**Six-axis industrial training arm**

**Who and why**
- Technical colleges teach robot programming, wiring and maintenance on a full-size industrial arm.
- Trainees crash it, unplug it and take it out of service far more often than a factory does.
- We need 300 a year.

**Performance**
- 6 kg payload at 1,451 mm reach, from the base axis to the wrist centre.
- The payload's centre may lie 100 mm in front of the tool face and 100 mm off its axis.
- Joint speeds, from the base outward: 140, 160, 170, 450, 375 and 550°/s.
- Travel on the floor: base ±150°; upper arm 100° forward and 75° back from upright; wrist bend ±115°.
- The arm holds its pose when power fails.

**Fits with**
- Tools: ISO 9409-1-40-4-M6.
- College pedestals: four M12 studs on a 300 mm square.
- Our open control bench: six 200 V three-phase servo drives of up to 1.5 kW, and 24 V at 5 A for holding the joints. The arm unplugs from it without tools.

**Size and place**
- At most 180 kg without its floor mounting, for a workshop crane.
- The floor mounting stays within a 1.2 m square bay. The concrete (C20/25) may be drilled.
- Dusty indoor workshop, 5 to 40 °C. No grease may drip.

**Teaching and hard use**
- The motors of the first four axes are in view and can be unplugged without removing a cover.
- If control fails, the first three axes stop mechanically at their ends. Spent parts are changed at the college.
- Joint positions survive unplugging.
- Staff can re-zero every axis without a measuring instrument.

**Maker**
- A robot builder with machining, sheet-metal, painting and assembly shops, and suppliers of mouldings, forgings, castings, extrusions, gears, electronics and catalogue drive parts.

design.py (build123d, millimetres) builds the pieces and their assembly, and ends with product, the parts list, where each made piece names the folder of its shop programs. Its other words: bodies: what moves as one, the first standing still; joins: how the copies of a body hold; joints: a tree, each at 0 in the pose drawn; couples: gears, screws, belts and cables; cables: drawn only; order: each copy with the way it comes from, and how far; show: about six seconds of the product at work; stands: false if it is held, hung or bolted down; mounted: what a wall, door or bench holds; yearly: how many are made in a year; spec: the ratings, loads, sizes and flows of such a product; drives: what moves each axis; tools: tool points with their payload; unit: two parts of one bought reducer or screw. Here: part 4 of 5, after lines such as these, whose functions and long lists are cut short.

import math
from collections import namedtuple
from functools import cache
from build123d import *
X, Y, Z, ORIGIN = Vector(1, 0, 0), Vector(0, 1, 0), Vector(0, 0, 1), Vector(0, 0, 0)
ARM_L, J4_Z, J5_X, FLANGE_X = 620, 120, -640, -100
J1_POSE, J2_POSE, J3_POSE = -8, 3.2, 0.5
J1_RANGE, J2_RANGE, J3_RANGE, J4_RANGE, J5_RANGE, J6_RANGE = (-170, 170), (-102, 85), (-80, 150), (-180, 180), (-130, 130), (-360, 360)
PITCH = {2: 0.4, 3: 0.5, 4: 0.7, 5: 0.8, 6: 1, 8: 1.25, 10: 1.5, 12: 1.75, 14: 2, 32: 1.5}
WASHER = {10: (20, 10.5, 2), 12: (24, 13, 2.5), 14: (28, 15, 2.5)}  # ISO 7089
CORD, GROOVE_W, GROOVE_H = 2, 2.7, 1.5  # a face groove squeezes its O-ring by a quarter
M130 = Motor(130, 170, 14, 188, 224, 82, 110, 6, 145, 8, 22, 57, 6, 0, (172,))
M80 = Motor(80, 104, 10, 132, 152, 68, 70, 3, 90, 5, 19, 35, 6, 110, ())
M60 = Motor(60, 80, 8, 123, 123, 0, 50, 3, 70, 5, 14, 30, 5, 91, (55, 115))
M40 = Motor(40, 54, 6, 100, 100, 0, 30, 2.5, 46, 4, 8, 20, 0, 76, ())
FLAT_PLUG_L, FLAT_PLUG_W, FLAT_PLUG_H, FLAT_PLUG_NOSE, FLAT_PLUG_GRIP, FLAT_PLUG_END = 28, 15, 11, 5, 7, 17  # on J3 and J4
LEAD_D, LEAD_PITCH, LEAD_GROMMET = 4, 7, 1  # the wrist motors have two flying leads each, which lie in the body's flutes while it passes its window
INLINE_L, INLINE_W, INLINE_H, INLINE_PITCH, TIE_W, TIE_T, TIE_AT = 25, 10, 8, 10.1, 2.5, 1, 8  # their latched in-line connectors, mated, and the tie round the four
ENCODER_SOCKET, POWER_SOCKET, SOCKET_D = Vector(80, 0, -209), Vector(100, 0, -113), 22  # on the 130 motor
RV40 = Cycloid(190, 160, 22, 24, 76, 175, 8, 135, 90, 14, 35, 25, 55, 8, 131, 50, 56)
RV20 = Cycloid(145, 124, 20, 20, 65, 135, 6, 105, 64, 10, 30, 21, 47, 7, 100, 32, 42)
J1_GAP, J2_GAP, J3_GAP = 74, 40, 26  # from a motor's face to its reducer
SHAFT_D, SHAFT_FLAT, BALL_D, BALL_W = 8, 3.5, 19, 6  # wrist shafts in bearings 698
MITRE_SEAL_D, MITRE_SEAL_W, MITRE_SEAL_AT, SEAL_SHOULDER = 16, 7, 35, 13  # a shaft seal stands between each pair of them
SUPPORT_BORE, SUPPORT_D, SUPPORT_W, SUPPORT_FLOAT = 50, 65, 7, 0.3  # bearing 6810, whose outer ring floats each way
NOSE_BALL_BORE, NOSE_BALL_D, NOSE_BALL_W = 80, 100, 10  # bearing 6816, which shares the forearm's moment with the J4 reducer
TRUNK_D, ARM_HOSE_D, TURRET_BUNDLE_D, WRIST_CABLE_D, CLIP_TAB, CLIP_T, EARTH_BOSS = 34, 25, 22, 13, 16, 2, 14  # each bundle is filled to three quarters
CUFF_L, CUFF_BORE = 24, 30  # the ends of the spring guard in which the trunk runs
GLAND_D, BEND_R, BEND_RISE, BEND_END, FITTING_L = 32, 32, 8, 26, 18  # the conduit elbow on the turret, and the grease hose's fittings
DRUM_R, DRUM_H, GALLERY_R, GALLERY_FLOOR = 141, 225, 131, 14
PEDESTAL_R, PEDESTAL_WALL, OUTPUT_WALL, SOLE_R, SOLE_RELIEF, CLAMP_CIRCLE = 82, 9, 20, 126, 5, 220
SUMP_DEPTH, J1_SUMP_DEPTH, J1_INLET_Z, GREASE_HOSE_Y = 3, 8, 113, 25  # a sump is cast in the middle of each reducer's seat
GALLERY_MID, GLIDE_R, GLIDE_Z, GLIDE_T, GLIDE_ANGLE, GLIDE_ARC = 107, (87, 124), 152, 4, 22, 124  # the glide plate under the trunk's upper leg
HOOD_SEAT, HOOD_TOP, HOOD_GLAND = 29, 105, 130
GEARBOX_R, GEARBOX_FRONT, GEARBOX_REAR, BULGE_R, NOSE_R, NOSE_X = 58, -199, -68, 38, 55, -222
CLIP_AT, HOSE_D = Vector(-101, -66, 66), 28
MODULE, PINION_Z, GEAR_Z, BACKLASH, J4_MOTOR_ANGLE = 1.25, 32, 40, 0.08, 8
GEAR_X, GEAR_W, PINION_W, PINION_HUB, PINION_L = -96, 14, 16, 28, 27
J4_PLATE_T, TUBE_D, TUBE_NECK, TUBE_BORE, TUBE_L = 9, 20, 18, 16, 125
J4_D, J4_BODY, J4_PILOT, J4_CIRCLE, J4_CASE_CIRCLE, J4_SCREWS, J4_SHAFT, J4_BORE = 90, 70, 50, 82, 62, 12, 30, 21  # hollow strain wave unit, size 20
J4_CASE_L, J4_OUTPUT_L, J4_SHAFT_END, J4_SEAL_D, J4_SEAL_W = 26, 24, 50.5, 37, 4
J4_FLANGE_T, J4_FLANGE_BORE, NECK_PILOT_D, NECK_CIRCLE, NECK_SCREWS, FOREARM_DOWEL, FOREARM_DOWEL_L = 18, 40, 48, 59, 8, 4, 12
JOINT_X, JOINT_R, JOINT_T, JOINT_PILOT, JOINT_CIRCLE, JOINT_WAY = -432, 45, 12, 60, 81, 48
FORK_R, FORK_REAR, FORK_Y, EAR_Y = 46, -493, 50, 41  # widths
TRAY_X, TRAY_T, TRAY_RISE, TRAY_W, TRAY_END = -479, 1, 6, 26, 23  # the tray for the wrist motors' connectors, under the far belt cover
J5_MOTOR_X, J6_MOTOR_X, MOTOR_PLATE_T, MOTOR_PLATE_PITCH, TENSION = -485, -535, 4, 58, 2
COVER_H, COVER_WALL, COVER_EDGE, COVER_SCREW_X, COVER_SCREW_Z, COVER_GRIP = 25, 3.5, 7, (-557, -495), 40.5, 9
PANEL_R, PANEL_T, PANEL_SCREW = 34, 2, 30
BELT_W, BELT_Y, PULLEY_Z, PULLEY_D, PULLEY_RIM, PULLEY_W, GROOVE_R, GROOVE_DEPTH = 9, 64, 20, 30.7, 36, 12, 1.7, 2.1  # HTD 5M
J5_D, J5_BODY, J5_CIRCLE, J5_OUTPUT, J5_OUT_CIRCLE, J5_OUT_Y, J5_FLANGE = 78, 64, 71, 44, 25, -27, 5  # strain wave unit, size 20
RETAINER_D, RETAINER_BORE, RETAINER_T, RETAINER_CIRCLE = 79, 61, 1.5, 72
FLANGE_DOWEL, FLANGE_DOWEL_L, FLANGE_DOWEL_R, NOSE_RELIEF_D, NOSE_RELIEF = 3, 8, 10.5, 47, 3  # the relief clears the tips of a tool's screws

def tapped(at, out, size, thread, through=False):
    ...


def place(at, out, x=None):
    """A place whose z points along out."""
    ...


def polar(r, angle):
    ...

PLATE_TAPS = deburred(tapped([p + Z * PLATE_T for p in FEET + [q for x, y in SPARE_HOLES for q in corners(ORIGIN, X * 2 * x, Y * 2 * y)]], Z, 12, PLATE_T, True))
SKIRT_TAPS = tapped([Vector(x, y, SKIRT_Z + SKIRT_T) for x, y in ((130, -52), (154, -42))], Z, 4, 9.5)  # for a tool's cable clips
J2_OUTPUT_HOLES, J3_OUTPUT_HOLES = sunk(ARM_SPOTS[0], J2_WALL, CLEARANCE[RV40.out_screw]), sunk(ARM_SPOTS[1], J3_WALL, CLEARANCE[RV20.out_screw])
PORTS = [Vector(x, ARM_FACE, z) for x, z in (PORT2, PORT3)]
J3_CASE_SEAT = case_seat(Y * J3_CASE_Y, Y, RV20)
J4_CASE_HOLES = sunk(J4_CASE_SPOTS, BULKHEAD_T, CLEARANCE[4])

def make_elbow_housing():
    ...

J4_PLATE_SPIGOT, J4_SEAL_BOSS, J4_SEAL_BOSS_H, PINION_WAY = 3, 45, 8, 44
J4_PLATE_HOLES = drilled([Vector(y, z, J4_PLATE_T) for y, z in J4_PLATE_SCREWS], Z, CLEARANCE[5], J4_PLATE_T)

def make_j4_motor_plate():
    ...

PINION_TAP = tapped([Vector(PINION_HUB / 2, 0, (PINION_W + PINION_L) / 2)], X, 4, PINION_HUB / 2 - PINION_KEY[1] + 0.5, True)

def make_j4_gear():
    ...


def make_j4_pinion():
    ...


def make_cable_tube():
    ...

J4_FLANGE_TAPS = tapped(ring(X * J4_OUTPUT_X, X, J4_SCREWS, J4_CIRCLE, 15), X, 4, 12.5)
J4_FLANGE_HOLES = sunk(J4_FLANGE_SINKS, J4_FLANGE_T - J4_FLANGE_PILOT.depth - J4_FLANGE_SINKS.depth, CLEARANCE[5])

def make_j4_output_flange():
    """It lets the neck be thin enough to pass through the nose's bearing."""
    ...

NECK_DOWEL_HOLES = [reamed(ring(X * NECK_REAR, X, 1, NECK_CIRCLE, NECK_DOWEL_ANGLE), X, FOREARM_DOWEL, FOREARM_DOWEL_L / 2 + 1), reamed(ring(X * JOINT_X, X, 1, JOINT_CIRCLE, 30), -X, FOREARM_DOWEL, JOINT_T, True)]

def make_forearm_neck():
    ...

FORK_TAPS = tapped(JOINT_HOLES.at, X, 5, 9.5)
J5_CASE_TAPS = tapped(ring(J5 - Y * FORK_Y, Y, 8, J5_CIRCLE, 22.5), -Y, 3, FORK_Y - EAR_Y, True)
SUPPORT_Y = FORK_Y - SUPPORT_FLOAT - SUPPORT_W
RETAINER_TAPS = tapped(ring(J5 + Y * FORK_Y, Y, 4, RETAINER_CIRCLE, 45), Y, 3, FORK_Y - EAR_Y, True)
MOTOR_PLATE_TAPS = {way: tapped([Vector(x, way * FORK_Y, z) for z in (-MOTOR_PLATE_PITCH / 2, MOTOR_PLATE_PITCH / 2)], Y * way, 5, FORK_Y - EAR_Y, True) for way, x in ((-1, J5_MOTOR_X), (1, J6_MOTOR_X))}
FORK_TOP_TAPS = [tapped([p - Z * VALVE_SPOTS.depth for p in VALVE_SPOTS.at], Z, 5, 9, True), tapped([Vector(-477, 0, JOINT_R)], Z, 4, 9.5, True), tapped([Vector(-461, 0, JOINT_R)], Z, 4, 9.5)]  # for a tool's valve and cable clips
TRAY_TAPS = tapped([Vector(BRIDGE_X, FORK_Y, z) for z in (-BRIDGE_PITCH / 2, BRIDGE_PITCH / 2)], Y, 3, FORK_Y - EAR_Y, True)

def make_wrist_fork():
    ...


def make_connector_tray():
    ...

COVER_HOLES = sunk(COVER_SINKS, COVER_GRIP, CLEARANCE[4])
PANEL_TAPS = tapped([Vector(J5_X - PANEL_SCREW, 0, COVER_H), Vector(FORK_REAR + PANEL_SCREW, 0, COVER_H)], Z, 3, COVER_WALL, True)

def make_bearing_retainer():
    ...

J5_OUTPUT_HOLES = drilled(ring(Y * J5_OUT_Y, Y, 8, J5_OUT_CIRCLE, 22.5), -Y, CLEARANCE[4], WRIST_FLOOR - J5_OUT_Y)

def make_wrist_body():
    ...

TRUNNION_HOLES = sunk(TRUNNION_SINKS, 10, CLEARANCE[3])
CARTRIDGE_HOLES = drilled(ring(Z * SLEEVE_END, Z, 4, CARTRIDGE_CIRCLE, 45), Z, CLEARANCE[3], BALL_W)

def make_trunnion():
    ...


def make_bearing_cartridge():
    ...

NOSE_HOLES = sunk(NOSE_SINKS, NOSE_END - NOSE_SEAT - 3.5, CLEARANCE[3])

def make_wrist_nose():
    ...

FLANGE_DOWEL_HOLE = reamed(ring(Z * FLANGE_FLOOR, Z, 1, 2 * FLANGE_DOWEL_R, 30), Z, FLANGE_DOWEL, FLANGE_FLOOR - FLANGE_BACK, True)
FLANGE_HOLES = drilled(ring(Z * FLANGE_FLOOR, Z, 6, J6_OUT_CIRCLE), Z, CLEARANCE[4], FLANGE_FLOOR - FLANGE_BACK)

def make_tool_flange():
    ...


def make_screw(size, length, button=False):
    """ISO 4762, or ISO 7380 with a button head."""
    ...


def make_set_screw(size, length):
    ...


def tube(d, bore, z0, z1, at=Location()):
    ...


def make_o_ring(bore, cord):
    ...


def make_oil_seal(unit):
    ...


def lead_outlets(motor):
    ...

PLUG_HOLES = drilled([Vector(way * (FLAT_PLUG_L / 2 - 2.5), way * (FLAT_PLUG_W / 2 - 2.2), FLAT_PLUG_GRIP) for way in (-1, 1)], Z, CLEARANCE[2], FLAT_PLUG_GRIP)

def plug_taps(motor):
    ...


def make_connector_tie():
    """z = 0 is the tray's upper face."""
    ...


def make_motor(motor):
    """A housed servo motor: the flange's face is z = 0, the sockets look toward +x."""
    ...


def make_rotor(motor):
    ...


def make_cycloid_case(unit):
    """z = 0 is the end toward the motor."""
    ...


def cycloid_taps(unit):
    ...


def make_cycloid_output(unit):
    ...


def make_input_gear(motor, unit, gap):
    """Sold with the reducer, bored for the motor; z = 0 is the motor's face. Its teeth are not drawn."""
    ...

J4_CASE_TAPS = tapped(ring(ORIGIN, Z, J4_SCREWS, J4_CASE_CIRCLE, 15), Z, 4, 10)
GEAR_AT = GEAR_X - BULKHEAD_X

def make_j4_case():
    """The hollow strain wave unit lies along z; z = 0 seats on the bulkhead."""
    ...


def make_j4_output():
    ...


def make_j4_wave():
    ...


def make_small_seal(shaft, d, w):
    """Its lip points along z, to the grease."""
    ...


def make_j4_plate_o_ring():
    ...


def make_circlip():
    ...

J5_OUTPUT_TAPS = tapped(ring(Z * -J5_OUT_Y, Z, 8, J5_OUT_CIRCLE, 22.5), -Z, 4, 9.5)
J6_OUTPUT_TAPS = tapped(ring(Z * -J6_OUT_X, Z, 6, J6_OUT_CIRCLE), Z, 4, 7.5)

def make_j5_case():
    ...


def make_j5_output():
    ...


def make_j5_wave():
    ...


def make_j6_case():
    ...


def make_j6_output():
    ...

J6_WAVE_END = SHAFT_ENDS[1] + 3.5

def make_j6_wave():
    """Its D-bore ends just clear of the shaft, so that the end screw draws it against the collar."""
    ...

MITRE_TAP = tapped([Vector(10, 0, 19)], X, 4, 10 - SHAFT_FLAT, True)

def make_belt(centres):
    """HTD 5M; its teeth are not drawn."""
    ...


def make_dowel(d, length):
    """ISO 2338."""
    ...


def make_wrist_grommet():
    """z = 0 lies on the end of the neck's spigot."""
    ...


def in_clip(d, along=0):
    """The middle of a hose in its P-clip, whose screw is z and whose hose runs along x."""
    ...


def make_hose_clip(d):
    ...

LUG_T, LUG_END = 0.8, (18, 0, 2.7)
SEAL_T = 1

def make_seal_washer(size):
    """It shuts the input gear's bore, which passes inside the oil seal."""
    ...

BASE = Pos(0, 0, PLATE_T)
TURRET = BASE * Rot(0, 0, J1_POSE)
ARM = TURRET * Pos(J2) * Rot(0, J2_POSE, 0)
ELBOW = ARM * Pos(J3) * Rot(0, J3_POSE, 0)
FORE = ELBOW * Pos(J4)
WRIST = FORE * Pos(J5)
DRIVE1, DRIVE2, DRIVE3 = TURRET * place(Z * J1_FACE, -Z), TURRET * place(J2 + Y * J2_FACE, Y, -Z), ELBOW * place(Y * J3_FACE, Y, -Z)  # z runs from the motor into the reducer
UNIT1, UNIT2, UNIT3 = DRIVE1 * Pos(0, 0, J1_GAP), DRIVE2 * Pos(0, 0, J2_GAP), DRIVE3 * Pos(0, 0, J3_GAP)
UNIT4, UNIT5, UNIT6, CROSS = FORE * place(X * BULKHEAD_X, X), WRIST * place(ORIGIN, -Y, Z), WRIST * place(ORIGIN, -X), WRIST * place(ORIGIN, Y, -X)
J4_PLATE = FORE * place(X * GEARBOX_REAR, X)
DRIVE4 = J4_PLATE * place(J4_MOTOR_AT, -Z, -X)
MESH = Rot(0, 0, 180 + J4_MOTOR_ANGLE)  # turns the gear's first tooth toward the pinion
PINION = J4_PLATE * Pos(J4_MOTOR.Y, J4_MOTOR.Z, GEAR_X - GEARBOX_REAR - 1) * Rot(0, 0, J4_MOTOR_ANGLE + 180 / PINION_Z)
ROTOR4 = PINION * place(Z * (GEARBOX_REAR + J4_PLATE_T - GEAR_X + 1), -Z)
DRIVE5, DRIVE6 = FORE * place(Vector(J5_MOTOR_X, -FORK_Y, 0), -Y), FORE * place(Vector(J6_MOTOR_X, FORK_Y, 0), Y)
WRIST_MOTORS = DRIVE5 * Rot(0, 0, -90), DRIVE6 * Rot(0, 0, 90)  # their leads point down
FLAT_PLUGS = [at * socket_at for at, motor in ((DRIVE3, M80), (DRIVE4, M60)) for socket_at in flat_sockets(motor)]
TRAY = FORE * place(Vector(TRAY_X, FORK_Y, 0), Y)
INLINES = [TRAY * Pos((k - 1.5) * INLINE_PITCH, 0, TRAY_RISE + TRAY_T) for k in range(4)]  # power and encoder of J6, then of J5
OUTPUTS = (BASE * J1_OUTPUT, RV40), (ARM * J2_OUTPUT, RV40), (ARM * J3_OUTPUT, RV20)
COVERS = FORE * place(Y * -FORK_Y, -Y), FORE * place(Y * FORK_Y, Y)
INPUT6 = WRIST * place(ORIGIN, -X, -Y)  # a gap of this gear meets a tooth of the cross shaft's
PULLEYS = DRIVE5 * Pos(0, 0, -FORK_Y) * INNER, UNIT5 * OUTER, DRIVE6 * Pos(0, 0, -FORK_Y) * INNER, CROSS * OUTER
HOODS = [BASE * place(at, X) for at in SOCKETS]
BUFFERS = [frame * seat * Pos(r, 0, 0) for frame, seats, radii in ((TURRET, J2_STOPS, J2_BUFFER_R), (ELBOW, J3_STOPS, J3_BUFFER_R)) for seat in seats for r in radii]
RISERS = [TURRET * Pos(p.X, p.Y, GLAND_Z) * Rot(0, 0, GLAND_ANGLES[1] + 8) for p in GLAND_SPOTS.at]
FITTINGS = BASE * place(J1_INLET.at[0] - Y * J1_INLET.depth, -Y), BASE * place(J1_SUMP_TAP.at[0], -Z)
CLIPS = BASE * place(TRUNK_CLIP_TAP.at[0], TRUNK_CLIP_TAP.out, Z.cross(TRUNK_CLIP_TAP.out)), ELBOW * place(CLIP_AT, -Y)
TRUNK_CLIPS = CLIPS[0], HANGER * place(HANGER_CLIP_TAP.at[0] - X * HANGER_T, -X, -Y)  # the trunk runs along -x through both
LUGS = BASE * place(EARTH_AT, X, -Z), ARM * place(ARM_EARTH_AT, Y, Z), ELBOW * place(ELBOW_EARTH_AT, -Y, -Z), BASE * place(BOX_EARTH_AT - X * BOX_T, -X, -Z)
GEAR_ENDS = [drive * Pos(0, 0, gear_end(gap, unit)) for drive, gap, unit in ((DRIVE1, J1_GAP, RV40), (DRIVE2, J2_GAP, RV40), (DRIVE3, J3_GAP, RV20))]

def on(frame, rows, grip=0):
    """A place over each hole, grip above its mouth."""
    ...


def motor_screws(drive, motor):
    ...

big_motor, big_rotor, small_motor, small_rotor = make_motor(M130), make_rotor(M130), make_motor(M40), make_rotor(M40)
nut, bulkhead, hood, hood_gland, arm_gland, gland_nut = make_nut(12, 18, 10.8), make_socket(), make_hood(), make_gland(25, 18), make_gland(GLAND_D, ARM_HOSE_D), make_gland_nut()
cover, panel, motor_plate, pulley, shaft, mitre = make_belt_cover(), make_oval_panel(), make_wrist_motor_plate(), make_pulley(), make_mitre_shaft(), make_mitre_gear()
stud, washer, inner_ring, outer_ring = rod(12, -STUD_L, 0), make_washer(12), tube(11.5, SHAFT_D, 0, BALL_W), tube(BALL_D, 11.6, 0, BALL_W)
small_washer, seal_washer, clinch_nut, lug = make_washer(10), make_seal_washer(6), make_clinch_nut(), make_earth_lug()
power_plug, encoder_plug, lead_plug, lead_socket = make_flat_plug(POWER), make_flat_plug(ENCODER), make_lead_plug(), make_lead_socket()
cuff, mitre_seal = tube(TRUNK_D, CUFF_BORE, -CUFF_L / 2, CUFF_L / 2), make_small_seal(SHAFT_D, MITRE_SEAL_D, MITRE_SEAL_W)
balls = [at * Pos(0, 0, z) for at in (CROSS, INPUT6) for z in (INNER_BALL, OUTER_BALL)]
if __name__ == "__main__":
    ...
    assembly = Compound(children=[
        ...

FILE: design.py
        *[ARM * place(p, -Y) * gland_nut for p in PORTS],  # Gland nut
        ELBOW * make_elbow_housing(),  # Elbow housing-1
        DRIVE3 * make_motor(M80),  # J3 motor-1
        DRIVE3 * make_rotor(M80),  # J3 motor rotor-1
        *[at * make_screw(5, 18) for at in motor_screws(DRIVE3, M80)],  # J3 motor screw
        DRIVE3 * Pos(0, 0, -0.375) * make_o_ring(73.5, 1.5),  # J3 motor O-ring-1
        DRIVE3 * Pos(0, 0, M80.pilot_h + 3) * make_oil_seal(RV20),  # J3 oil seal-1
        DRIVE3 * make_input_gear(M80, RV20, J3_GAP),  # J3 input gear-1
        GEAR_ENDS[2] * make_seal_washer(5),  # J3 seal washer-1
        GEAR_ENDS[2] * Pos(0, 0, SEAL_T) * make_screw(5, 30),  # J3 end screw-1
        UNIT3 * make_cycloid_case(RV20),  # J3 reducer case-1
        OUTPUTS[2][0] * make_cycloid_output(RV20),  # J3 reducer output-1
        UNIT3 * Pos(0, 0, 11.4) * make_o_ring(121, 2),  # J3 case O-ring-1
        UNIT3 * Pos(0, 0, RV20.length + GROOVE_H - CORD / 2) * make_o_ring(RV20.o_ring, CORD),  # J3 output O-ring-1
        *[at * make_screw(6, 30) for at in on(ELBOW, J3_CASE_SEAT[1], RV20.flange)],  # J3 case screw
        *[at * small_washer for at in on(ARM, J3_OUTPUT_HOLES)],  # J3 output washer
        *[at * make_screw(10, 30) for at in on(ARM, J3_OUTPUT_HOLES, WASHER[10][2])],  # J3 output screw
        CLIPS[1] * make_hose_clip(HOSE_D),  # Elbow clip-1
        *[at * Pos(0, 0, CLIP_T) * make_screw(6, 12, True) for at in CLIPS],  # Clip screw
        UNIT4 * make_j4_case(),  # J4 reducer case-1
        UNIT4 * make_j4_output(),  # J4 reducer output-1
        UNIT4 * MESH * make_j4_wave(),  # J4 wave generator-1
        *[at * make_screw(4, 20) for at in on(ELBOW, J4_CASE_HOLES)],  # J4 case screw
        *[at * make_screw(4, 35) for at in on(FORE, J4_FLANGE_TAPS, J4_OUTPUT_L)],  # J4 output screw
        FORE * make_j4_output_flange(),  # J4 output flange-1
        *[at * make_screw(5, 18) for at in on(FORE, J4_FLANGE_HOLES)],  # Neck screw
        *[at * make_dowel(FOREARM_DOWEL, FOREARM_DOWEL_L) for at in on(FORE, NECK_DOWEL_HOLES, -FOREARM_DOWEL_L / 2)],  # Forearm dowel
        FORE * place(X * NOSE_X, X) * tube(89, NOSE_BALL_BORE, 0, NOSE_BALL_W),  # Nose bearing inner ring-1
        FORE * place(X * NOSE_X, X) * tube(NOSE_BALL_D, 89.1, 0, NOSE_BALL_W),  # Nose bearing outer ring-1
        UNIT4 * MESH * Pos(0, 0, GEAR_AT) * make_j4_gear(),  # J4 gear-1
        UNIT4 * MESH * Pos(0, 0, GEAR_AT + GEAR_W) * Rot(0, 0, 180) * make_circlip(),  # Circlip-1
        J4_PLATE * make_j4_motor_plate(),  # J4 motor plate-1
        *[at * make_screw(5, 18) for at in on(J4_PLATE, J4_PLATE_HOLES)],  # J4 plate screw
        J4_PLATE * Pos(0, 0, J4_PLATE_T) * make_cable_tube(),  # Cable tube-1
        J4_PLATE * Pos(0, 0, GROOVE_H - CORD / 2) * make_j4_plate_o_ring(),  # J4 plate O-ring-1
        J4_PLATE * place(Z * -J4_PLATE_SPIGOT, -Z) * make_small_seal(J4_SHAFT, J4_SEAL_D, J4_SEAL_W),  # J4 shaft seal-1
        DRIVE4 * Pos(0, 0, -0.375) * make_o_ring(53.5, 1.5),  # J4 motor O-ring-1
        DRIVE4 * make_motor(M60),  # J4 motor-1
        ROTOR4 * make_rotor(M60),  # J4 motor rotor-1
        *[at * make_screw(5, 16) for at in motor_screws(DRIVE4, M60)],  # J4 motor screw
        PINION * make_j4_pinion(),  # J4 pinion-1
        PINION * place(PINION_TAP.at[0], X) * make_set_screw(4, 5),  # Pinion set screw-1
        FORE * make_forearm_neck(),  # Forearm neck-1
        FORE * place(X * (JOINT_X - 4), X) * make_wrist_grommet(),  # Wrist grommet-1
        FORE * make_wrist_fork(),  # Wrist fork-1
        *[at * make_screw(5, 20) for at in on(FORE, FORK_TAPS, JOINT_T)],  # Fork screw
        *[at * make_screw(5, 8) for at in on(FORE, FORK_TOP_TAPS[0])],  # Tool valve screw
        *[at * make_screw(4, 8, True) for at in on(FORE, FORK_TOP_TAPS[1:]) + on(TURRET, SKIRT_TAPS)],  # Tool clip screw
        *[at * small_motor for at in WRIST_MOTORS],  # Wrist motor
        *[at * power_plug for at in FLAT_PLUGS[::2]],  # Power plug
        *[at * encoder_plug for at in FLAT_PLUGS[1::2]],  # Encoder plug
        *[at * make_screw(2, 12) for seat in FLAT_PLUGS for at in on(seat, PLUG_HOLES)],  # Plug screw
        TRAY * make_connector_tray(),  # Connector tray-1
        *[at * make_screw(3, 8, True) for at in on(FORE, TRAY_TAPS, TRAY_T)],  # Tray screw
        *[at * lead_plug for at in INLINES],  # Lead plug
        *[at * lead_socket for at in INLINES],  # Lead socket
        TRAY * Pos(0, TIE_AT, TRAY_RISE + TRAY_T) * make_connector_tie(),  # Connector tie-1
        *[at * small_rotor for at in (DRIVE5, DRIVE6)],  # Wrist motor rotor
        *[at * motor_plate for at in (DRIVE5, DRIVE6)],  # Wrist motor plate
        *[at * make_screw(4, 10) for drive in WRIST_MOTORS for at in motor_screws(drive, M40)],  # Wrist motor screw
        *[at * make_screw(5, 12) for at in on(FORE, MOTOR_PLATE_TAPS.values(), MOTOR_PLATE_T)],  # Tension screw
        *[at * pulley for at in PULLEYS],  # Pulley
        *[at * place(Vector(SHAFT_FLAT + 8, 0, PULLEY_W / 2), X) * make_set_screw(3, 8) for at in PULLEYS],  # Pulley set screw
        FORE * place(Vector((J5_X + J5_MOTOR_X) / 2, -BELT_Y, 0), Y) * make_belt(J5_MOTOR_X - J5_X),  # J5 belt-1
        FORE * place(Vector((J5_X + J6_MOTOR_X) / 2, BELT_Y, 0), Y) * make_belt(J6_MOTOR_X - J5_X),  # J6 belt-1
        *[at * cover for at in COVERS],  # Belt cover
        *[at * make_screw(4, 16) for c in COVERS for at in on(c, COVER_HOLES)],  # Belt cover screw
        *[at * Pos(0, 0, COVER_H) * panel for at in COVERS],  # Oval panel
        *[at * make_screw(3, 5, True) for c in COVERS for at in on(c, PANEL_TAPS, PANEL_T)],  # Panel screw
        UNIT5 * make_j5_case(),  # J5 reducer case-1
        UNIT5 * make_j5_output(),  # J5 reducer output-1
        UNIT5 * make_j5_wave(),  # J5 wave generator-1
        *[at * make_screw(3, 12) for at in on(FORE, J5_CASE_TAPS, J5_FLANGE)],  # J5 case screw
        *[WRIST * place(p + Y * J5_OUTPUT_HOLES.depth, Y) * make_screw(4, 16) for p in J5_OUTPUT_HOLES.at],  # J5 output screw
        WRIST * make_wrist_body(),  # Wrist body-1
        CROSS * make_trunnion(),  # Trunnion-1
        *[at * make_screw(3, 16) for at in on(CROSS, TRUNNION_HOLES)],  # Trunnion screw
        CROSS * Pos(0, 0, SUPPORT_Y) * tube(56, SUPPORT_BORE, 0, SUPPORT_W),  # Support bearing inner ring-1
        CROSS * Pos(0, 0, SUPPORT_Y) * tube(SUPPORT_D, 56.1, 0, SUPPORT_W),  # Support bearing outer ring-1
        CROSS * Pos(0, 0, FORK_Y) * make_bearing_retainer(),  # Bearing retainer-1
        *[at * make_screw(3, 8, True) for at in on(FORE, RETAINER_TAPS, RETAINER_T)],  # Retainer screw
        INPUT6 * make_bearing_cartridge(),  # Bearing cartridge-1
        *[at * make_screw(3, 12) for at in on(INPUT6, CARTRIDGE_HOLES)],  # Cartridge screw
        *[at * shaft for at in (CROSS, INPUT6)],  # Mitre shaft
        *[at * place(Z * (MITRE_SEAL_AT + MITRE_SEAL_W), -Z) * mitre_seal for at in (CROSS, INPUT6)],  # Mitre shaft seal
        *[at * mitre for at in (CROSS, INPUT6)],  # Mitre gear
        *[at * place(Vector(SHAFT_FLAT + 6, 0, MITRE_TAP.at[0].Z), X) * make_set_screw(4, 6) for at in (CROSS, INPUT6)],  # Mitre set screw
        *[at * inner_ring for at in balls],  # Shaft bearing inner ring
        *[at * outer_ring for at in balls],  # Shaft bearing outer ring
        UNIT6 * make_j6_case(),  # J6 reducer case-1
        UNIT6 * make_j6_output(),  # J6 reducer output-1
        INPUT6 * make_j6_wave(),  # J6 wave generator-1
        INPUT6 * Pos(0, 0, J6_WAVE_END) * make_screw(4, 10),  # J6 end screw-1
        UNIT6 * make_wrist_nose(),  # Wrist nose-1
        *[at * make_screw(3, 35) for at in on(UNIT6, NOSE_HOLES)],  # Nose screw
        UNIT6 * make_tool_flange(),  # Tool flange-1
        *[at * make_screw(4, 10) for at in on(UNIT6, FLANGE_HOLES)],  # Flange screw
        *[at * make_dowel(FLANGE_DOWEL, FLANGE_DOWEL_L) for at in on(UNIT6, FLANGE_DOWEL_HOLE, -FLANGE_DOWEL_HOLE.depth - FLANGE_DOWEL_L / 2)],  # Flange dowel
    ])


# ================================================================ the product
def spot(frame, *point):
    return list((frame * Pos(*point)).position)


def toward(frame, way):
    return list((frame * Pos(way)).position - frame.position)


def each(name, *numbers):
    """Names of copies: each("Pin", 4) for the first four, each("Pin", 5, 8) for the fifth to the eighth."""
    return [f"{name}-{k}" for k in range(*((1, numbers[0] + 1) if len(numbers) == 1 else (numbers[0], numbers[1] + 1)))]


def one(*names):
    return [name if name[-1].isdigit() else f"{name}-1" for name in names]


def made(name, material, finish, **more):
    return {name: {"folder": name.lower().replace(" ", "_"), "material": material, "finish": finish, **more}}


def bought(name, what, finish=None, material=None, grams=None, **more):
    return {name: {"bought": what, **{k: v for k, v in dict(finish=finish, material=material, grams=grams).items() if v}, **more}}


def female(*rows):
    return [{"male": False, "d": row.tap, "pitch": PITCH[row.tap], "from": list(at), "to": list(at - row.out * row.thread)} for row in rows for at in row.at]


def thread(male, d, pitch, start, end):
    return {"male": male, "d": d, "pitch": pitch, "from": list(start), "to": list(end)}


def put(names, frame=None, way=None, travel=60, **more):
    return {"put": one(*names), **({"from": toward(frame, way), "travel": travel} if frame else {}), **more}


def group(name, *steps):
    return {"group": name, "steps": list(steps)}


def fit(name, frame, way, travel):
    return {"put": ["@" + name], "from": toward(frame, way), "travel": travel}


def hinge(name, parent, child, frame, axis, travel=None):
    return {"name": name, "type": "hinge", "on": parent, "moves": child, "at": spot(frame, 0, 0, 0), "axis": toward(frame, axis), **({"range": list(travel)} if travel else {})}


def cable(d, finish, *points):
    """Each point: body, frame, place, direction."""
    return {"d": d, "finish": finish, "through": [[body, spot(frame, *at), toward(frame, Vector(*way).normalized())] for body, frame, at, way in points]}


ORANGE, BLACK, STEEL, HOSE, LEAD_BLACK, EARTH = "#d9782a paint", "#202024 paint", "blackened steel", "#7d8494 plastic", "black rubber", "#8fb82a plastic"
MOTOR_130 = "AC servo motor, 130 frame, 200 V 1.5 kW, 4.8 N m rated, 14.3 N m peak, 3000 rpm (4500 most), 24 V brake 12 N m, 17-bit battery-free multi-turn absolute encoder, flange grooved for an O-ring"
MOTOR_80 = "AC servo motor, 80 frame, 200 V 750 W, 2.4 N m rated, 7.2 N m peak, 3000 rpm (5000 most), 24 V brake 3.2 N m, 17-bit battery-free multi-turn absolute encoder, flange grooved for an O-ring"
MOTOR_60 = "AC servo motor, 60 frame, 200 V 400 W, 1.27 N m rated, 3.8 N m peak, 3000 rpm (6000 most), 24 V brake 1.3 N m, 17-bit battery-free multi-turn absolute encoder, shaft seal, flange grooved for an O-ring"
MOTOR_40 = "AC servo motor, 40 frame, 200 V 100 W, 0.32 N m rated, 0.95 N m peak, 3000 rpm (6000 most), 24 V brake 0.32 N m, 17-bit battery-free multi-turn absolute encoder, flying leads"
REDUCER_40E = "two-stage cycloidal reducer RV-40E, ratio 121, 412 N m, with angular contact main bearings and input gear"
REDUCER_20E = "two-stage cycloidal reducer RV-20E, ratio 121, 167 N m, with angular contact main bearings and input gear"
REDUCER_4 = "strain wave reducer, size 20, ratio 50, hollow shaft, sealed, with crossed roller bearing"
REDUCER_5 = "strain wave reducer, size 20, ratio 80, flat, input shaft, with crossed roller bearing"
REDUCER_6 = "strain wave reducer, size 17, ratio 50, flat, with crossed roller bearing"
CONNECTOR = "heavy-duty connector set, size 10B, keyed modular inserts 20 A: bulkhead housing with levers, hood, M25 gland"
INLINE = "in-line connector pair with thumb latch, 8-way, pitch 2.5, 250 V 5 A, each pair with its own keying"
GLAND_THREAD, M6_STUD = [thread(True, GLAND_D, PITCH[GLAND_D], ORIGIN, Z * -9)], [thread(True, 6, PITCH[6], ORIGIN, Z * -5)]
SCREWS = {"Box screw": "M5x12", "Earth screw": "M5x8", "Socket screw": "M4x10", "Main motor screw": "M8x25", "J1 end screw": "M6x70", "J2 end screw": "M6x35", "J3 end screw": "M5x30", "Main case screw": "M8x35",
          "J1 output screw": "M14x40", "J2 output screw": "M14x40", "Buffer screw": "M5x18", "J3 motor screw": "M5x18", "J3 case screw": "M6x30", "J3 output screw": "M10x30", "J4 case screw": "M4x20",
          "J4 output screw": "M4x35", "Neck screw": "M5x18", "J4 plate screw": "M5x18", "J4 motor screw": "M5x16", "Fork screw": "M5x20", "Wrist motor screw": "M4x10", "Tension screw": "M5x12", "Belt cover screw": "M4x16",
          "J5 case screw": "M3x12", "J5 output screw": "M4x16", "Trunnion screw": "M3x16", "Cartridge screw": "M3x12", "J6 end screw": "M4x10", "Nose screw": "M3x35", "Flange screw": "M4x10",
          "Hanger screw": "M5x18", "Plug screw": "M2x12", "Tool valve screw": "M5x8"}
BUTTONS = {"Turret plate screw": "M6x12", "Zero mark screw": "M3x6", "Arm cover screw": "M4x8", "Clip screw": "M6x12", "Tool clip screw": "M4x8", "Panel screw": "M3x5", "Retainer screw": "M3x8",
           "Hanger clip screw": "M6x6", "Tray screw": "M3x8"}
SET_SCREWS = {"Blanking screw": "M8x10", "Lug blanking screw": "M4x6", "Stop pin screw": "M6x10", "Grease plug": "M10x10", "Gear room plug": "M6x8", "Pinion set screw": "M4x5", "Pulley set screw": "M3x8", "Mitre set screw": "M4x6"}
O_RINGS = {"Main motor O-ring": "116x2", "Main case O-ring": "157x2", "Main output O-ring": "131x2", "J3 motor O-ring": "73.5x1.5", "J3 case O-ring": "121x2", "J3 output O-ring": "100x2", "J4 motor O-ring": "53.5x1.5"}
DOWELS = {"Base dowel": "10x28", "Output dowel": "8x16", "Forearm dowel": "4x12", "Flange dowel": "3x8"}
DRY = "Box screw", "Earth screw", "Socket screw", "Blanking screw", "Panel screw", "Plug screw"  # every other screw is locked or sealed
COMPOUND = {**dict.fromkeys(["Grease plug", "Gear room plug"], " thread sealant"), **dict.fromkeys([*DRY, *O_RINGS, *DOWELS], "")}


def gallery(angle, z, rise=0, way=1, body="base"):
    """A point of the harness in the base's gallery, running round it."""
    c, s = polar(1, angle)
    return body, BASE if body == "base" else TURRET, (GALLERY_MID * c, GALLERY_MID * s, z), (-way * s, way * c, rise)


def in_loop(turn):
    """A point of the trunk's loop, so many degrees up from its lower leg."""
    r, (c, s) = (UPPER_LEG - LOWER_LEG) / 2, polar(1, turn)
    return gallery(LOOP_ANGLE - math.degrees(r * s / GALLERY_MID), LOWER_LEG + r * (1 - c), s, -c)


def into(body, k):
    """The end of a lead in a flat plug."""
    return body, FLAT_PLUGS[k], (FLAT_PLUG_END, 0, FLAT_PLUG_H / 2), (-1, 0, 0)


def in_fork(at, way):
    return "forearm", FORE, at, way


def to_tray(k, up):
    """The last of a lead: through the notch above the J5 motor or below it, and into its half of a connector."""
    return in_fork((TRAY_X - 17 + 6.5 * k, EAR_Y + 3, up * 29.5), (0.3 + 0.2 * k, 1, 0)), ("forearm", INLINES[k], (0, -up * INLINE_L / 2, INLINE_H / 2), (0, up, 0))


def wrist_lead(k, d):
    """From the neck, in a slack bow over the motors, to the tray."""
    y = 6.5 * k - 14
    return cable(d, LEAD_BLACK, WRIST_IN, in_fork((-458, y, 15), (-1, -0.4, 1.2)), in_fork((-482, y - 10, 28), (-1, -0.2, 0)), in_fork((6.5 * k - 522, 8 + 2 * k, 28), (0, 1, 0)), *to_tray(k, 1))


def motor_lead(k, outlet, *bow):
    """From a wrist motor, in a slack bow under the motors, to the tray. bow: x, y and heading."""
    return cable(LEAD_D, LEAD_BLACK, ("forearm", outlet, (0, 0, 0), (0, 0, 1)), *[in_fork((x, y, -33), (*polar(1, heading), 0)) for x, y, heading in bow], *to_tray(k, -1))


def in_cuff(k, way):
    """Where the trunk enters a cuff (1) or leaves it (-1)."""
    return ("base", "turret")[k], TRUNK_CLIPS[k], in_clip(TRUNK_D, way * CUFF_L / 2), (-1, 0, 0)

def risen(k, z):
    return "turret", RISERS[k], (0, 0, z), (0, 0, 1)


def main_drive(n, drive, gear):
    return group(f"J{n} motor", put([f"Main motor-{n}", f"Main motor rotor-{n}"]), put([f"Main motor O-ring-{n}"], drive, Z, 70), put([gear], drive, Z), put([f"Main seal washer-{n}"], drive, Z, 20), put([f"J{n} end screw"], drive, Z, 80))


def wrist_drive(n, drive):
    return group(f"wrist motor {n}", put([f"Wrist motor-{n}", f"Wrist motor rotor-{n}"]), put([f"Wrist motor plate-{n}"], drive, Z, 30), put(each("Wrist motor screw", 2 * n - 1, 2 * n), drive, -Z, 110))


def mitre_train(n, sleeve, frame):
    near, far = ([f"Shaft bearing {ring} ring-{k}" for ring in ("inner", "outer")] for k in (2 * n - 1, 2 * n))
    return group(f"mitre train {n}", put([sleeve]), put([f"Mitre shaft seal-{n}"], frame, Z, 20), put(near, frame, -Z, 20), put(far, frame, Z, 20),
                 put([f"Mitre shaft-{n}"], frame, Z), put([f"Mitre gear-{n}"], frame, -Z, 30), put([f"Mitre set screw-{n}"], frame, X, 20))


def buffer_steps(first, last):
    return [put([f"{name}-{k}"], BUFFERS[k - 1], Z, 40) for k in range(first, last + 1) for name in ("Stop buffer", "Buffer screw")]


def plug_steps(n, motor):
    return put([f"Power plug-{n}"], motor, X, 20), put([f"Encoder plug-{n}"], motor, X, 20), put(each("Plug screw", 4 * n - 3, 4 * n), motor, X, 20)


def trunk_end(n):
    return group(f"trunk end {n}", put([f"Guard cuff-{n}"]), put([f"Trunk clip-{n}"], TRUNK_CLIPS[n - 1], X * (3 - 2 * n), 30))


def pulley_steps(k, frame):
    return put([f"Pulley-{k}"], frame, Z, 30), put([f"Pulley set screw-{k}"], PULLEYS[k - 1], X, 25)


LOOP_ANGLE, LOWER_LEG, UPPER_LEG = -127 + J1_POSE / 2, GALLERY_FLOOR + TRUNK_D / 2 + 0.5, GLIDE_Z + GLIDE_T + TRUNK_D / 2 + 0.5  # the trunk turns back here; its loop rolls 85 degrees each way
OUTLETS = [motor * at for motor in WRIST_MOTORS for at in lead_outlets(M40)]
IN_ARM = 36, 112, 245  # the upper arm's earth lead leaves the hose here
HOSE_AT = (place(CLIP_AT, -Y) * Pos(in_clip(HOSE_D))).position
TRUNK_IN, TRUNK_END, CONDUIT_END = (in_cuff(0, 1), in_cuff(0, -1)), (in_cuff(1, 1), in_cuff(1, -1)), ("turret", TURRET, (-48, -156, 268), (-1, 0, -0.05))
TURRET_SPLIT, WRIST_IN = ("turret", TURRET, (74, 96, 318), (1, -0.45, 0.2)), ("forearm", FORE, (JOINT_X - 4, 0, 0), (-1, 0, 0))
J3_SPLIT, J4_SPLIT = ("elbow", ELBOW, (-18, -48, -54), (1, -0.7, -0.1)), ("elbow", ELBOW, (-14, -84, 110), (1, 0, 0.5))
WRIST_SPLIT = ("elbow", ELBOW, tuple(HOSE_AT + Vector(9, 6, 0)), (1, 0, 0))
product = {
    "name": "Six-axis industrial training robot arm",
    "yearly": 300,
    # The aluminium castings come from the foundry aged to T6, the iron ones stress-relieved. Cap screws are class 12.9, and the washers on the upper arm hardened.
    # The reducers of J1 to J3, the J4 gears and the mitre gears each run in a shut room of semi-fluid grease, NLGI 00, which goes in at a nipple and out at a plug.
    # The first fill is metered in at the lower of the two ports, while the upper one is open: J1 800, J2 380, J3 135, the J4 gears 100 and the mitre gears 25 cm3
    # The rest stays air, into which the warm grease swells, so at a change only as much goes in as was drawn off. Every shaft leaves its room through a lip seal, which bears 30 kPa.
    # Flange sealant closes the wrist's spigots, and the faces round the screws that pass through those rooms' walls.
    "pieces": {
        **made("Floor plate", "mild steel S235", "#67625a paint", threads=female(PLATE_TAPS)), **made("Base", "ductile iron", BLACK), **made("Connector box", "steel DC01", BLACK), **made("Box gasket", "rubber EPDM", LEAD_BLACK),
        **made("Name plate", "aluminium 5052-H32", "#dfe1e6 paint"),
        **made("Glide plate", "mild steel S235", "zinc steel"), **made("Trunk hanger", "mild steel S235", "zinc steel"), **made("Connector tray", "stainless steel 304", "stainless steel"),
        **made("Turret", "ductile iron", ORANGE), **made("Turret plate", "stainless steel 304", "stainless steel"), **made("Zero mark", "stainless steel 304", "stainless steel"),
        **made("Stop pin", "steel C45", STEEL), **made("Upper arm", "aluminium A356", ORANGE), **made("Shoulder cover", "aluminium 5052-H32", ORANGE), **made("Elbow cover", "aluminium 5052-H32", ORANGE), **made("Elbow housing", "aluminium A356", ORANGE),
        **made("J4 motor plate", "aluminium 6061-T6", ORANGE), **made("J4 gear", "case-hardening steel 16MnCr5", "steel"), **made("J4 pinion", "case-hardening steel 16MnCr5", "steel"),
        **made("Cable tube", "stainless steel 304", "stainless steel"), **made("J4 output flange", "aluminium 6061-T6", "aluminium"),
        **made("Forearm neck", "aluminium A356", ORANGE), **made("Wrist fork", "aluminium A356", ORANGE), **made("Belt cover", "aluminium A356", ORANGE),
        **made("Oval panel", "ABS", "#1c1c1e plastic"), **made("Wrist motor plate", "mild steel S235", "zinc steel"), **made("Pulley", "aluminium 6061-T6", "aluminium"), **made("Bearing retainer", "stainless steel 304", "stainless steel"),
        **made("Wrist body", "aluminium 6061-T6", ORANGE), **made("Trunnion", "steel C45", STEEL), **made("Bearing cartridge", "steel C45", STEEL), **made("Mitre shaft", "alloy steel 42CrMo4", "steel"),
        **made("Wrist nose", "aluminium 6061-T6", ORANGE), **made("Tool flange", "steel C45", "nickel"),
        **bought("Main motor", MOTOR_130, BLACK, "aluminium", 7200, threads=[thread(True, SOCKET_D, 1, p, p + X * 12) for p in (POWER_SOCKET, ENCODER_SOCKET)]),
        **bought("Main motor rotor", MOTOR_130, "steel", "steel", 1900, threads=female(tapped([Z * M130.shaft_l], Z, 6, 16))),
        **bought("J3 motor", MOTOR_80, "#8d8d92 paint", "aluminium", 2500, threads=female(plug_taps(M80))), **bought("J3 motor rotor", MOTOR_80, "steel", "steel", 700, threads=female(tapped([Z * M80.shaft_l], Z, 5, 16))),
        **bought("J4 motor", MOTOR_60, "#3a3a3e paint", "aluminium", 1350, threads=female(plug_taps(M60))), **bought("J4 motor rotor", MOTOR_60, "steel", "steel", 350),
        **bought("Wrist motor", MOTOR_40, BLACK, "aluminium", 560), **bought("Wrist motor rotor", MOTOR_40, "steel", "steel", 120),
        **bought("Main reducer case", REDUCER_40E, STEEL, "steel", 3900), **bought("Main reducer output", REDUCER_40E, "steel", "steel", 5400, threads=female(cycloid_taps(RV40))),
        **bought("J1 input gear", REDUCER_40E, "steel", "steel", 550), **bought("J2 input gear", REDUCER_40E, "steel", "steel", 300),
        **bought("J3 reducer case", REDUCER_20E, STEEL, "steel", 1900), **bought("J3 reducer output", REDUCER_20E, "steel", "steel", 2800, threads=female(cycloid_taps(RV20))), **bought("J3 input gear", REDUCER_20E, "steel", "steel", 150),
        **bought("J4 reducer case", REDUCER_4, STEEL, "steel", 370, threads=female(J4_CASE_TAPS)), **bought("J4 reducer output", REDUCER_4, "steel", "steel", 420), **bought("J4 wave generator", REDUCER_4, "steel", "steel", 250),
        **bought("J5 reducer case", REDUCER_5, STEEL, "steel", 330), **bought("J5 reducer output", REDUCER_5, "steel", "steel", 200, threads=female(J5_OUTPUT_TAPS)), **bought("J5 wave generator", REDUCER_5, "steel", "steel", 120),
        **bought("J6 reducer case", REDUCER_6, STEEL, "steel", 240), **bought("J6 reducer output", REDUCER_6, "steel", "steel", 140, threads=female(J6_OUTPUT_TAPS)), **bought("J6 wave generator", REDUCER_6, "steel", "steel", 80),
        **bought("Mitre gear", "mitre gear, module 1, 25 teeth, hardened, bore 8", STEEL, "steel", 30, threads=female(MITRE_TAP)),
        **bought("J5 belt", "toothed belt HTD 410-5M-9", LEAD_BLACK, "rubber", 14), **bought("J6 belt", "toothed belt HTD 310-5M-9", LEAD_BLACK, "rubber", 11),
        **bought("Shaft bearing inner ring", "BEARING 698 2RS"), **bought("Shaft bearing outer ring", "BEARING 698 2RS"),
        **bought("Support bearing inner ring", "ball bearing 6810-2RS, 50 x 65 x 7", "steel", "steel", 22), **bought("Support bearing outer ring", "ball bearing 6810-2RS, 50 x 65 x 7", "steel", "steel", 30),
        **bought("Nose bearing inner ring", "ball bearing 6816-2RS, 80 x 100 x 10", "steel", "steel", 65), **bought("Nose bearing outer ring", "ball bearing 6816-2RS, 80 x 100 x 10", "steel", "steel", 85),
        **bought("Main oil seal", "radial shaft seal 35 x 55 x 8 NBR", LEAD_BLACK, "rubber NBR", 18), **bought("J3 oil seal", "radial shaft seal 30 x 47 x 7 NBR", LEAD_BLACK, "rubber NBR", 12),
        **bought("J4 shaft seal", "radial shaft seal G 30 x 37 x 4 NBR", LEAD_BLACK, "rubber NBR", 3), **bought("J4 plate O-ring", "O-ring 95 x 2 NBR", LEAD_BLACK, "rubber NBR", 1),
        **bought("Mitre shaft seal", "radial shaft seal 8 x 16 x 7 NBR", LEAD_BLACK, "rubber NBR", 2),
        **bought("Circlip", "circlip DIN 471 30 x 1.5", STEEL, "spring steel", 3, flexible=True),
        **bought("Motor plug", "circular elbow plug MS3108, keyed, 23 A", "#4a4f44 paint", "aluminium", 90, threads=[thread(False, SOCKET_D, 1, Z, Z * 12)]),
        **bought("Power plug", "flat servo motor plug for power and brake, 4 + 2 contacts, keyed, screw-locked, with cable grip, 250 V 15 A", "black plastic", "PA6", 9),
        **bought("Encoder plug", "flat servo encoder plug, 7 contacts, shielded, keyed, screw-locked, with cable grip, 30 V 1 A", "black plastic", "PA6", 8),
        **bought("Lead plug", INLINE, "white plastic", "PA6", 2), **bought("Lead socket", INLINE, "white plastic", "PA6", 2), **bought("Connector tie", "releasable cable tie 2.5 x 150, heat-stabilised", "black plastic", "PA6", flexible=True),
        **bought("Guard cuff", "end cuff of the cable guard: a coil of 1.5 spring wire, 34 outside and 700 long, sold with its two cuffs", "black plastic", "PA6", 6),
        **bought("Floor anchor", "countersunk concrete screw anchor 10 x 100, 80 deep in C20/25: 7 kN pull, 13 kN shear", STEEL, "steel"),
        **bought("Socket", CONNECTOR, "#b4b5b8 paint", "aluminium", 220), **bought("Hood", CONNECTOR, "#96989e paint", "aluminium", 240), **bought("Hood gland", CONNECTOR, "nickel", "brass", 60),
        **bought("Arm gland", "cable gland M32 x 1.5, grips 25", "black plastic", "PA6", 30, threads=GLAND_THREAD), **bought("Turret gland", "cable gland M32 x 1.5, grips 22", "black plastic", "PA6", 30, threads=GLAND_THREAD),
        **bought("Conduit elbow", "swivel conduit elbow, 90 degrees, M32 x 1.5, with strain relief, grips 25", "black plastic", "PA6", 55, threads=GLAND_THREAD),
        **bought("Gland nut", "gland lock nut M32 x 1.5", "black plastic", "PA6", 6, threads=[thread(False, GLAND_D, 1.5, ORIGIN, Z * 5)]),
        **bought("Cover bung", "blind rubber grommet, hole 20, panel 3", LEAD_BLACK, "rubber NBR", 2), **bought("Wrist grommet", "slit rubber cable bush, hole 48, bore 13", LEAD_BLACK, "rubber", 20),
        **bought("Trunk clip", "cushioned P-clip 34 x 16", "zinc steel", "steel", 29), **bought("Elbow clip", "cushioned P-clip 28 x 16", "zinc steel", "steel", 25),
        **bought("Earth lug", "toothed earth ring terminal M5, 2.5 mm2", "tin", "copper"),
        **bought("Main seal washer", "bonded seal washer M6, 11 x 1", "zinc steel", "steel"), **bought("J3 seal washer", "bonded seal washer M5, 9.5 x 1", "zinc steel", "steel"),
        **bought("J2 output washer", "ISO7089 M14"), **bought("J3 output washer", "ISO7089 M10"), **bought("Clinch nut", "CLINCH M4"), **bought("Earth stud", "STUD M5x12"), **bought("Earth nut", "ISO4032 M5"),
        **bought("Stop buffer", "urethane stop block 22 x 20 x 30, 95 Shore A, counterbored for M5", "black plastic", "TPU", 14), **bought("Stop sleeve", "urethane tube 34 x 21.5 x 55, 95 Shore A", "black plastic", "TPU", 36),
        **bought("Grease nipple", "grease nipple DIN 71412 A M6", "zinc steel", "steel", 3, threads=M6_STUD), **bought("Grease hose fitting", "high-pressure push-in fitting M6, for grease hose 6", "nickel", "brass", 9, threads=M6_STUD),
        **bought("Foot stud", "ROD M12x70"), **bought("Foot washer", "ISO7089 M12"), **bought("Foot nut", "ISO4032 M12"),
        **bought("Glide plate screw", "ISO10642 M4x12 thread lock"),
        **{name: {"bought": f"{standard} {size}" + COMPOUND.get(name, " thread lock"), **look} for standard, sizes, look in (("ISO4762", SCREWS, {"finish": STEEL}), ("ISO7380", BUTTONS, {"finish": STEEL}), ("ISO4026", SET_SCREWS, {}),
                                                                                                                              ("ORING", O_RINGS, {}), ("ISO2338", DOWELS, {})) for name, size in sizes.items()},
    },
    "bodies": {
        "base": one("Floor plate", "Base"),
        "turret": one("Turret", "Turret plate", "Zero mark", "Turret gland", "Conduit elbow", "Grease plug-1", "Grease nipple-2") + each("Stop buffer", 4) + each("Buffer screw", 4) + each("Blanking screw", 5, 7) + each("Tool clip screw", 3, 4)
        + one("Trunk hanger", "Trunk clip-2", "Guard cuff-2", "Hanger clip screw") + each("Hanger screw", 2)
        + each("Turret plate screw", 2) + each("Zero mark screw", 2) + each("Main motor", 2)
        + each("Main motor screw", 8) + each("Main motor O-ring", 2) + each("Motor plug", 4) + each("Main oil seal", 2) + each("Main reducer case", 2) + each("Main case O-ring", 2) + each("Main case screw", 32),
        "J1 rotor": one("Main motor rotor-1", "J1 input gear", "Main seal washer-1", "J1 end screw"),
        "J2 rotor": one("Main motor rotor-2", "J2 input gear", "Main seal washer-2", "J2 end screw"),
        "upper arm": one("Upper arm", "Shoulder cover", "Elbow cover", "Main reducer output-2", "Main output O-ring-2", "J3 reducer output", "J3 output O-ring", "Earth lug-2", "Earth screw-2") + each("J2 output screw", 6) + each("J3 output screw", 6)
        + each("J2 output washer", 6) + each("J3 output washer", 6) + each("Grease plug", 2, 3) + each("Arm cover screw", 12) + each("Arm gland", 2) + each("Gland nut", 2) + each("Cover bung", 2) + each("Output dowel", 2, 3),
        "elbow": one("Elbow housing", "J3 motor", "J3 motor O-ring", "J3 oil seal", "J3 reducer case", "J3 case O-ring", "Grease nipple-3", "Elbow clip", "Clip screw-2", "J4 reducer case", "J4 motor plate", "Cable tube", "J4 motor")
        + one("J4 plate O-ring", "J4 shaft seal", "J4 motor O-ring", "Grease nipple-4", "Gear room plug-1", "Nose bearing outer ring", "Earth lug-3", "Earth screw-3") + each("Power plug", 2) + each("Encoder plug", 2) + each("Plug screw", 8)
        + each("J3 motor screw", 4) + each("J3 case screw", 16) + each("Stop buffer", 5, 6) + each("Buffer screw", 5, 6) + each("J4 case screw", 12) + each("J4 plate screw", 4) + each("J4 motor screw", 4),
        "J3 rotor": one("J3 motor rotor", "J3 input gear", "J3 seal washer", "J3 end screw"),
        "J4 rotor": one("J4 motor rotor", "J4 pinion", "Pinion set screw"),
        "J4 input": one("J4 wave generator", "J4 gear", "Circlip"),
        "forearm": one("Forearm neck", "Wrist grommet", "Wrist fork", "J4 reducer output", "J5 belt", "J6 belt", "J5 reducer case", "Support bearing outer ring", "Bearing retainer") + each("J4 output screw", 12) + each("Fork screw", 6)
        + one("J4 output flange", "Nose bearing inner ring", "Connector tray", "Connector tie") + each("Neck screw", 8) + each("Forearm dowel", 2) + each("Tray screw", 2) + each("Lead plug", 4) + each("Lead socket", 4) + each("Tool valve screw", 2)
        + each("Tool clip screw", 2) + each("Wrist motor", 2) + each("Wrist motor plate", 2) + each("Wrist motor screw", 4) + each("Tension screw", 4) + each("Belt cover", 2) + each("Belt cover screw", 8) + each("Oval panel", 2)
        + each("Panel screw", 4) + each("J5 case screw", 8) + each("Retainer screw", 4),
        "J5 rotor": one("Wrist motor rotor-1", "Pulley-1", "Pulley set screw-1"),
        "J5 input": one("J5 wave generator", "Pulley-2", "Pulley set screw-2"),
        "J6 rotor": one("Wrist motor rotor-2", "Pulley-3", "Pulley set screw-3"),
        "wrist": one("Wrist body", "J5 reducer output", "Trunnion", "Support bearing inner ring", "Bearing cartridge", "J6 reducer case", "Wrist nose", "Grease nipple-5", "Gear room plug-2") + each("J5 output screw", 8) + each("Trunnion screw", 4)
        + each("Cartridge screw", 4) + each("Mitre shaft seal", 2) + each("Shaft bearing outer ring", 4) + each("Nose screw", 8),
        "cross shaft": one("Mitre shaft-1", "Mitre gear-1", "Mitre set screw-1", "Pulley-4", "Pulley set screw-4") + each("Shaft bearing inner ring", 2),
        "J6 input": one("Mitre shaft-2", "Mitre gear-2", "Mitre set screw-2", "J6 wave generator", "J6 end screw") + each("Shaft bearing inner ring", 3, 4),
        "flange": one("Tool flange", "J6 reducer output", "Flange dowel") + each("Flange screw", 6),
    },
    # The oil seals are drawn at their nominal size; their rubber jackets are 0.2 over it
    "joins": [["Name plate-1", "Connector box-1", "glue"], ["Cable tube-1", "J4 motor plate-1", "press"], ["Stop sleeve-1", "Stop pin-1", "press"], ["Wrist grommet-1", "Forearm neck-1", "press"], ["J3 oil seal-1", "Elbow housing-1", "press"],
              ["Support bearing inner ring-1", "Trunnion-1", "press"], *[[name, "Turret-1", "press"] for name in each("Main oil seal", 2)], *[[name, "Connector box-1", "press"] for name in each("Clinch nut", 8) + one("Earth stud")],
              ["Nose bearing inner ring-1", "Forearm neck-1", "press"], ["Nose bearing outer ring-1", "Elbow housing-1", "glue"], ["J4 shaft seal-1", "J4 motor plate-1", "press"], ["Cover bung-1", "Shoulder cover-1", "press"], ["Cover bung-2", "Elbow cover-1", "press"],
              *[[name, seat, "press"] for name, seat in zip(each("Base dowel", 2) + each("Output dowel", 3) + each("Forearm dowel", 2) + one("Flange dowel"),
                                                            one(*["Floor plate"] * 2, *each("Main reducer output", 2), "J3 reducer output", *["Forearm neck"] * 2, "Tool flange"))],
              ["Mitre shaft seal-1", "Trunnion-1", "press"], ["Mitre shaft seal-2", "Bearing cartridge-1", "press"], *[[f"Trunk clip-{k}", f"Guard cuff-{k}", "clamp"] for k in (1, 2)],
              *[["Connector tie-1", name, "tie"] for name in one("Connector tray") + each("Lead plug", 4)],
              *[[name, ("Trunnion-1", "Bearing cartridge-1")[k // 2], "press"] for k, name in enumerate(each("Shaft bearing outer ring", 4))]],
    # The J1 dog meets the stop pin's sleeve one degree past the range, and the dogs of J2 and J3 land flat on their buffers at OVERRUN; J4 to J6 are limited by the controller alone.
    # J2's dog lands forward at -105, and its blocks, even squeezed down to their screws' heads, hold the arm at -113; the elbow would reach the floor at -123.
    "joints": [
        hinge("J1", "base", "turret", TURRET, Z, [a - J1_POSE for a in J1_RANGE]), hinge("J2", "turret", "upper arm", ARM, Y, [a - J2_POSE for a in J2_RANGE]),
        hinge("J3", "upper arm", "elbow", ELBOW, Y, [a - J3_POSE for a in J3_RANGE]), hinge("J4", "elbow", "forearm", FORE, X, J4_RANGE),
        hinge("J5", "forearm", "wrist", WRIST, Y, J5_RANGE), hinge("J6", "wrist", "flange", WRIST, X, J6_RANGE),
        hinge("J1 motor", "turret", "J1 rotor", DRIVE1, Z), hinge("J2 motor", "turret", "J2 rotor", DRIVE2, Z), hinge("J3 motor", "elbow", "J3 rotor", DRIVE3, -Z),
        hinge("J4 wave", "elbow", "J4 input", UNIT4, Z), hinge("J4 motor", "elbow", "J4 rotor", PINION, Z),
        hinge("J5 wave", "forearm", "J5 input", WRIST, Y), hinge("J5 motor", "forearm", "J5 rotor", DRIVE5, -Z),
        hinge("J6 wave", "wrist", "J6 input", WRIST, X), hinge("J6 cross", "wrist", "cross shaft", WRIST, Y), hinge("J6 motor", "forearm", "J6 rotor", DRIVE6, Z),
    ],
    "couples": [
        {"follows": "J1 motor", "drive": "J1", "ratio": 121, "between": ["J1 input gear-1", "Main reducer output-1"], "unit": True},
        {"follows": "J2 motor", "drive": "J2", "ratio": 121, "between": ["J2 input gear-1", "Main reducer output-2"], "unit": True},
        {"follows": "J3 motor", "drive": "J3", "ratio": 121, "between": ["J3 input gear-1", "J3 reducer output-1"], "unit": True},
        {"follows": "J4 wave", "drive": "J4", "ratio": -50, "between": ["J4 wave generator-1", "J4 reducer output-1"], "unit": True},
        {"follows": "J4 motor", "drive": "J4 wave", "ratio": -GEAR_Z / PINION_Z, "between": ["J4 pinion-1", "J4 gear-1"]},
        {"follows": "J5 wave", "drive": "J5", "ratio": -80, "between": ["J5 wave generator-1", "J5 reducer output-1"], "unit": True},
        {"follows": "J5 motor", "drive": "J5 wave", "between": ["Pulley-1", "Pulley-2"], "belt": "J5 belt-1"},
        {"follows": "J6 wave", "drive": "J6", "ratio": -50, "between": ["J6 wave generator-1", "J6 reducer output-1"], "unit": True},
        {"follows": "J6 cross", "drive": "J6 wave", "ratio": 1, "between": ["Mitre gear-1", "Mitre gear-2"]},
        # The J6 belt also turns with J5, one to one, and the controller offsets that; this couple counts J6 alone
        {"follows": "J6 motor", "drive": "J6 cross", "between": ["Pulley-3", "Pulley-4"], "belt": "J6 belt-1"},
    ],
    "drives": [
        {"joint": "J1", "by": ["Main motor-1", "Main motor rotor-1"], "rated": 400, "peak": 1000, "speed": 140, "brake": True},
        {"joint": "J2", "by": ["Main motor-2", "Main motor rotor-2"], "rated": 400, "peak": 1000, "speed": 160, "brake": True},
        {"joint": "J3", "by": ["J3 motor-1", "J3 motor rotor-1"], "rated": 167, "peak": 410, "speed": 170, "brake": True},
        {"joint": "J4", "by": ["J4 motor-1", "J4 motor rotor-1"], "rated": 25, "peak": 56, "speed": 450, "brake": True},
        {"joint": "J5", "by": ["Wrist motor-1", "Wrist motor rotor-1"], "rated": 17, "peak": 50, "speed": 375, "brake": True},
        {"joint": "J6", "by": ["Wrist motor-2", "Wrist motor rotor-2"], "rated": 10, "peak": 23, "speed": 550, "brake": True, "with": "J5"},
    ],
    "tools": [{"on": "Tool flange-1", "at": spot(WRIST, FLANGE_X, 0, 0), "payload_kg": 6}],
    # Supply, all from the control bench, through the two hooded plugs; its drives guard the motors against overload, and its two-channel stop circuit drops their contactors and the brakes' relays.
    #   200 V three-phase, from six drives: J1 and J2 7 A (20 A peak) on 2.5 mm2, J3 4.2 A (13 A) on 1.5 mm2, J4 2.6 A (8 A) and J5, J6 1 A (3 A) on 0.75 mm2, each with its earth; near plug.
    #   24 V, 5 A, from the brake relays: J1 and J2 0.8 A, J3 0.5 A, J4 to J6 0.3 A, in each motor's power lead.
    #   5 V, 0.15 A each, and a serial pair from each drive to its encoder; far plug.
    #   Earth: from the near plug to a lug each on the box, the base, the upper arm and the elbow, and through the motors' frames to turret and forearm.
    # Each motor has a power lead and an encoder lead: 11 and 7 on J1 and J2, 7 and 5 on J3 and J4, 6 and 5 on J5 and J6.
    #   Their plugs bear the peaks: 23 A on J1 and J2, 15 A on J3 and J4, all screwed on; 5 A on J5 and J6, latched to the motors' flying leads.
    # The trunk runs in a greased spring guard, which keeps the leads off the castings and rolls round the pedestal in an upright loop.
    # One cuff is clipped to the pedestal and the other to the turret's hanger, which drives the loop; the glide plate carries the upper leg, of which 240 mm at most hang free.
    # Under the skirt it splits: a gland grips the leads of J1 and J2, and a conduit elbow the arm's hose.
    # That hose is gripped by the arm's two glands, sleeved under the elbow, and splits at the elbow's clip into J3, J4 and the wrist.
    # The harness is many loose flexible cores, 6 across at most, which bend on a radius of 30 or more in the trunk and the arm's hose. Each bundle is drawn as one round cable
    "cables": [
        cable(18, LEAD_BLACK, ("base", HOODS[0], (0, 0, HOOD_TOP), (0, 0, 1)), ("base", HOODS[0], (0, -1, HOOD_GLAND + 10), (0, -0.1, 1)), ("base", Location(), (525, -130, 78), (0.45, -1, -0.45)),
              ("base", Location(), (565, -395, 9), (0.15, -1, 0)), ("base", Location(), (595, -480, 9), (0.5, -1, 0))),
        cable(16, LEAD_BLACK, ("base", HOODS[1], (0, 0, HOOD_TOP), (0, 0, 1)), ("base", HOODS[1], (0, -1, HOOD_GLAND + 10), (0, -0.1, 1)), ("base", Location(), (545, -90, 76), (0.3, -1, -0.35)),
              ("base", Location(), (585, -390, 8), (0.15, -1, 0)), ("base", Location(), (615, -480, 8), (0.5, -1, 0))),
        cable(17, LEAD_BLACK, ("base", HOODS[1], (0, 0, -8), (0, 0, -1)), ("base", BASE, (180, 38, 78), (-1, -0.2, -0.5)), ("base", BASE, (126, 8, 46), (-1, -1.1, -0.5)), *TRUNK_IN),
        cable(23, LEAD_BLACK, ("base", HOODS[0], (0, 0, -8), (0, 0, -1)), ("base", BASE, (196, -22, 80), (-1, 0.5, -0.5)), ("base", BASE, (140, -6, 52), (-1, 0, -0.45)), *TRUNK_IN),
        cable(TRUNK_D, "steel", TRUNK_IN[1], gallery(-60, LOWER_LEG, way=-1), gallery(-95, LOWER_LEG, way=-1), gallery(LOOP_ANGLE, LOWER_LEG, way=-1),
              *[in_loop(turn) for turn in (45, 90, 135)], *[gallery(angle, UPPER_LEG) for angle in (LOOP_ANGLE, -100, -70, -40, -10)], TRUNK_END[0]),  # the spring guard, from cuff to cuff
        cable(6, "white plastic", ("base", FITTINGS[0], (0, 0, 6), (0, 0, 1)), ("base", BASE, (PEDESTAL_R + 2, GREASE_HOSE_Y, J1_INLET_Z), (-1, 0, 0)),
              ("base", BASE, (PEDESTAL_R - 22, GREASE_HOSE_Y, J1_INLET_Z), (-1, 0, 0)), ("base", BASE, (20, 8, 110), (-1, -0.5, 0.2)), ("base", FITTINGS[1], (0, 0, 6), (0, 0, -1))),  # the J1 grease hose
        cable(4, EARTH, ("base", HOODS[0], (0, -24, -8), (0, 0, -1)), ("base", BASE, (125, -8, 62), (-1, 0.3, 0)), ("base", LUGS[0], LUG_END, (-1, 0, 0))),
        cable(4, EARTH, ("base", HOODS[0], (-10, -24, -8), (0, 0, -1)), ("base", BASE, (238, -66, 84), (0, -1, 0.8)), ("base", LUGS[3], LUG_END, (-1, 0, 0))),
        cable(4, EARTH, ("upper arm", ARM, IN_ARM, (0, 0, -1)), ("upper arm", LUGS[1], LUG_END, (-1, 0, 0))),
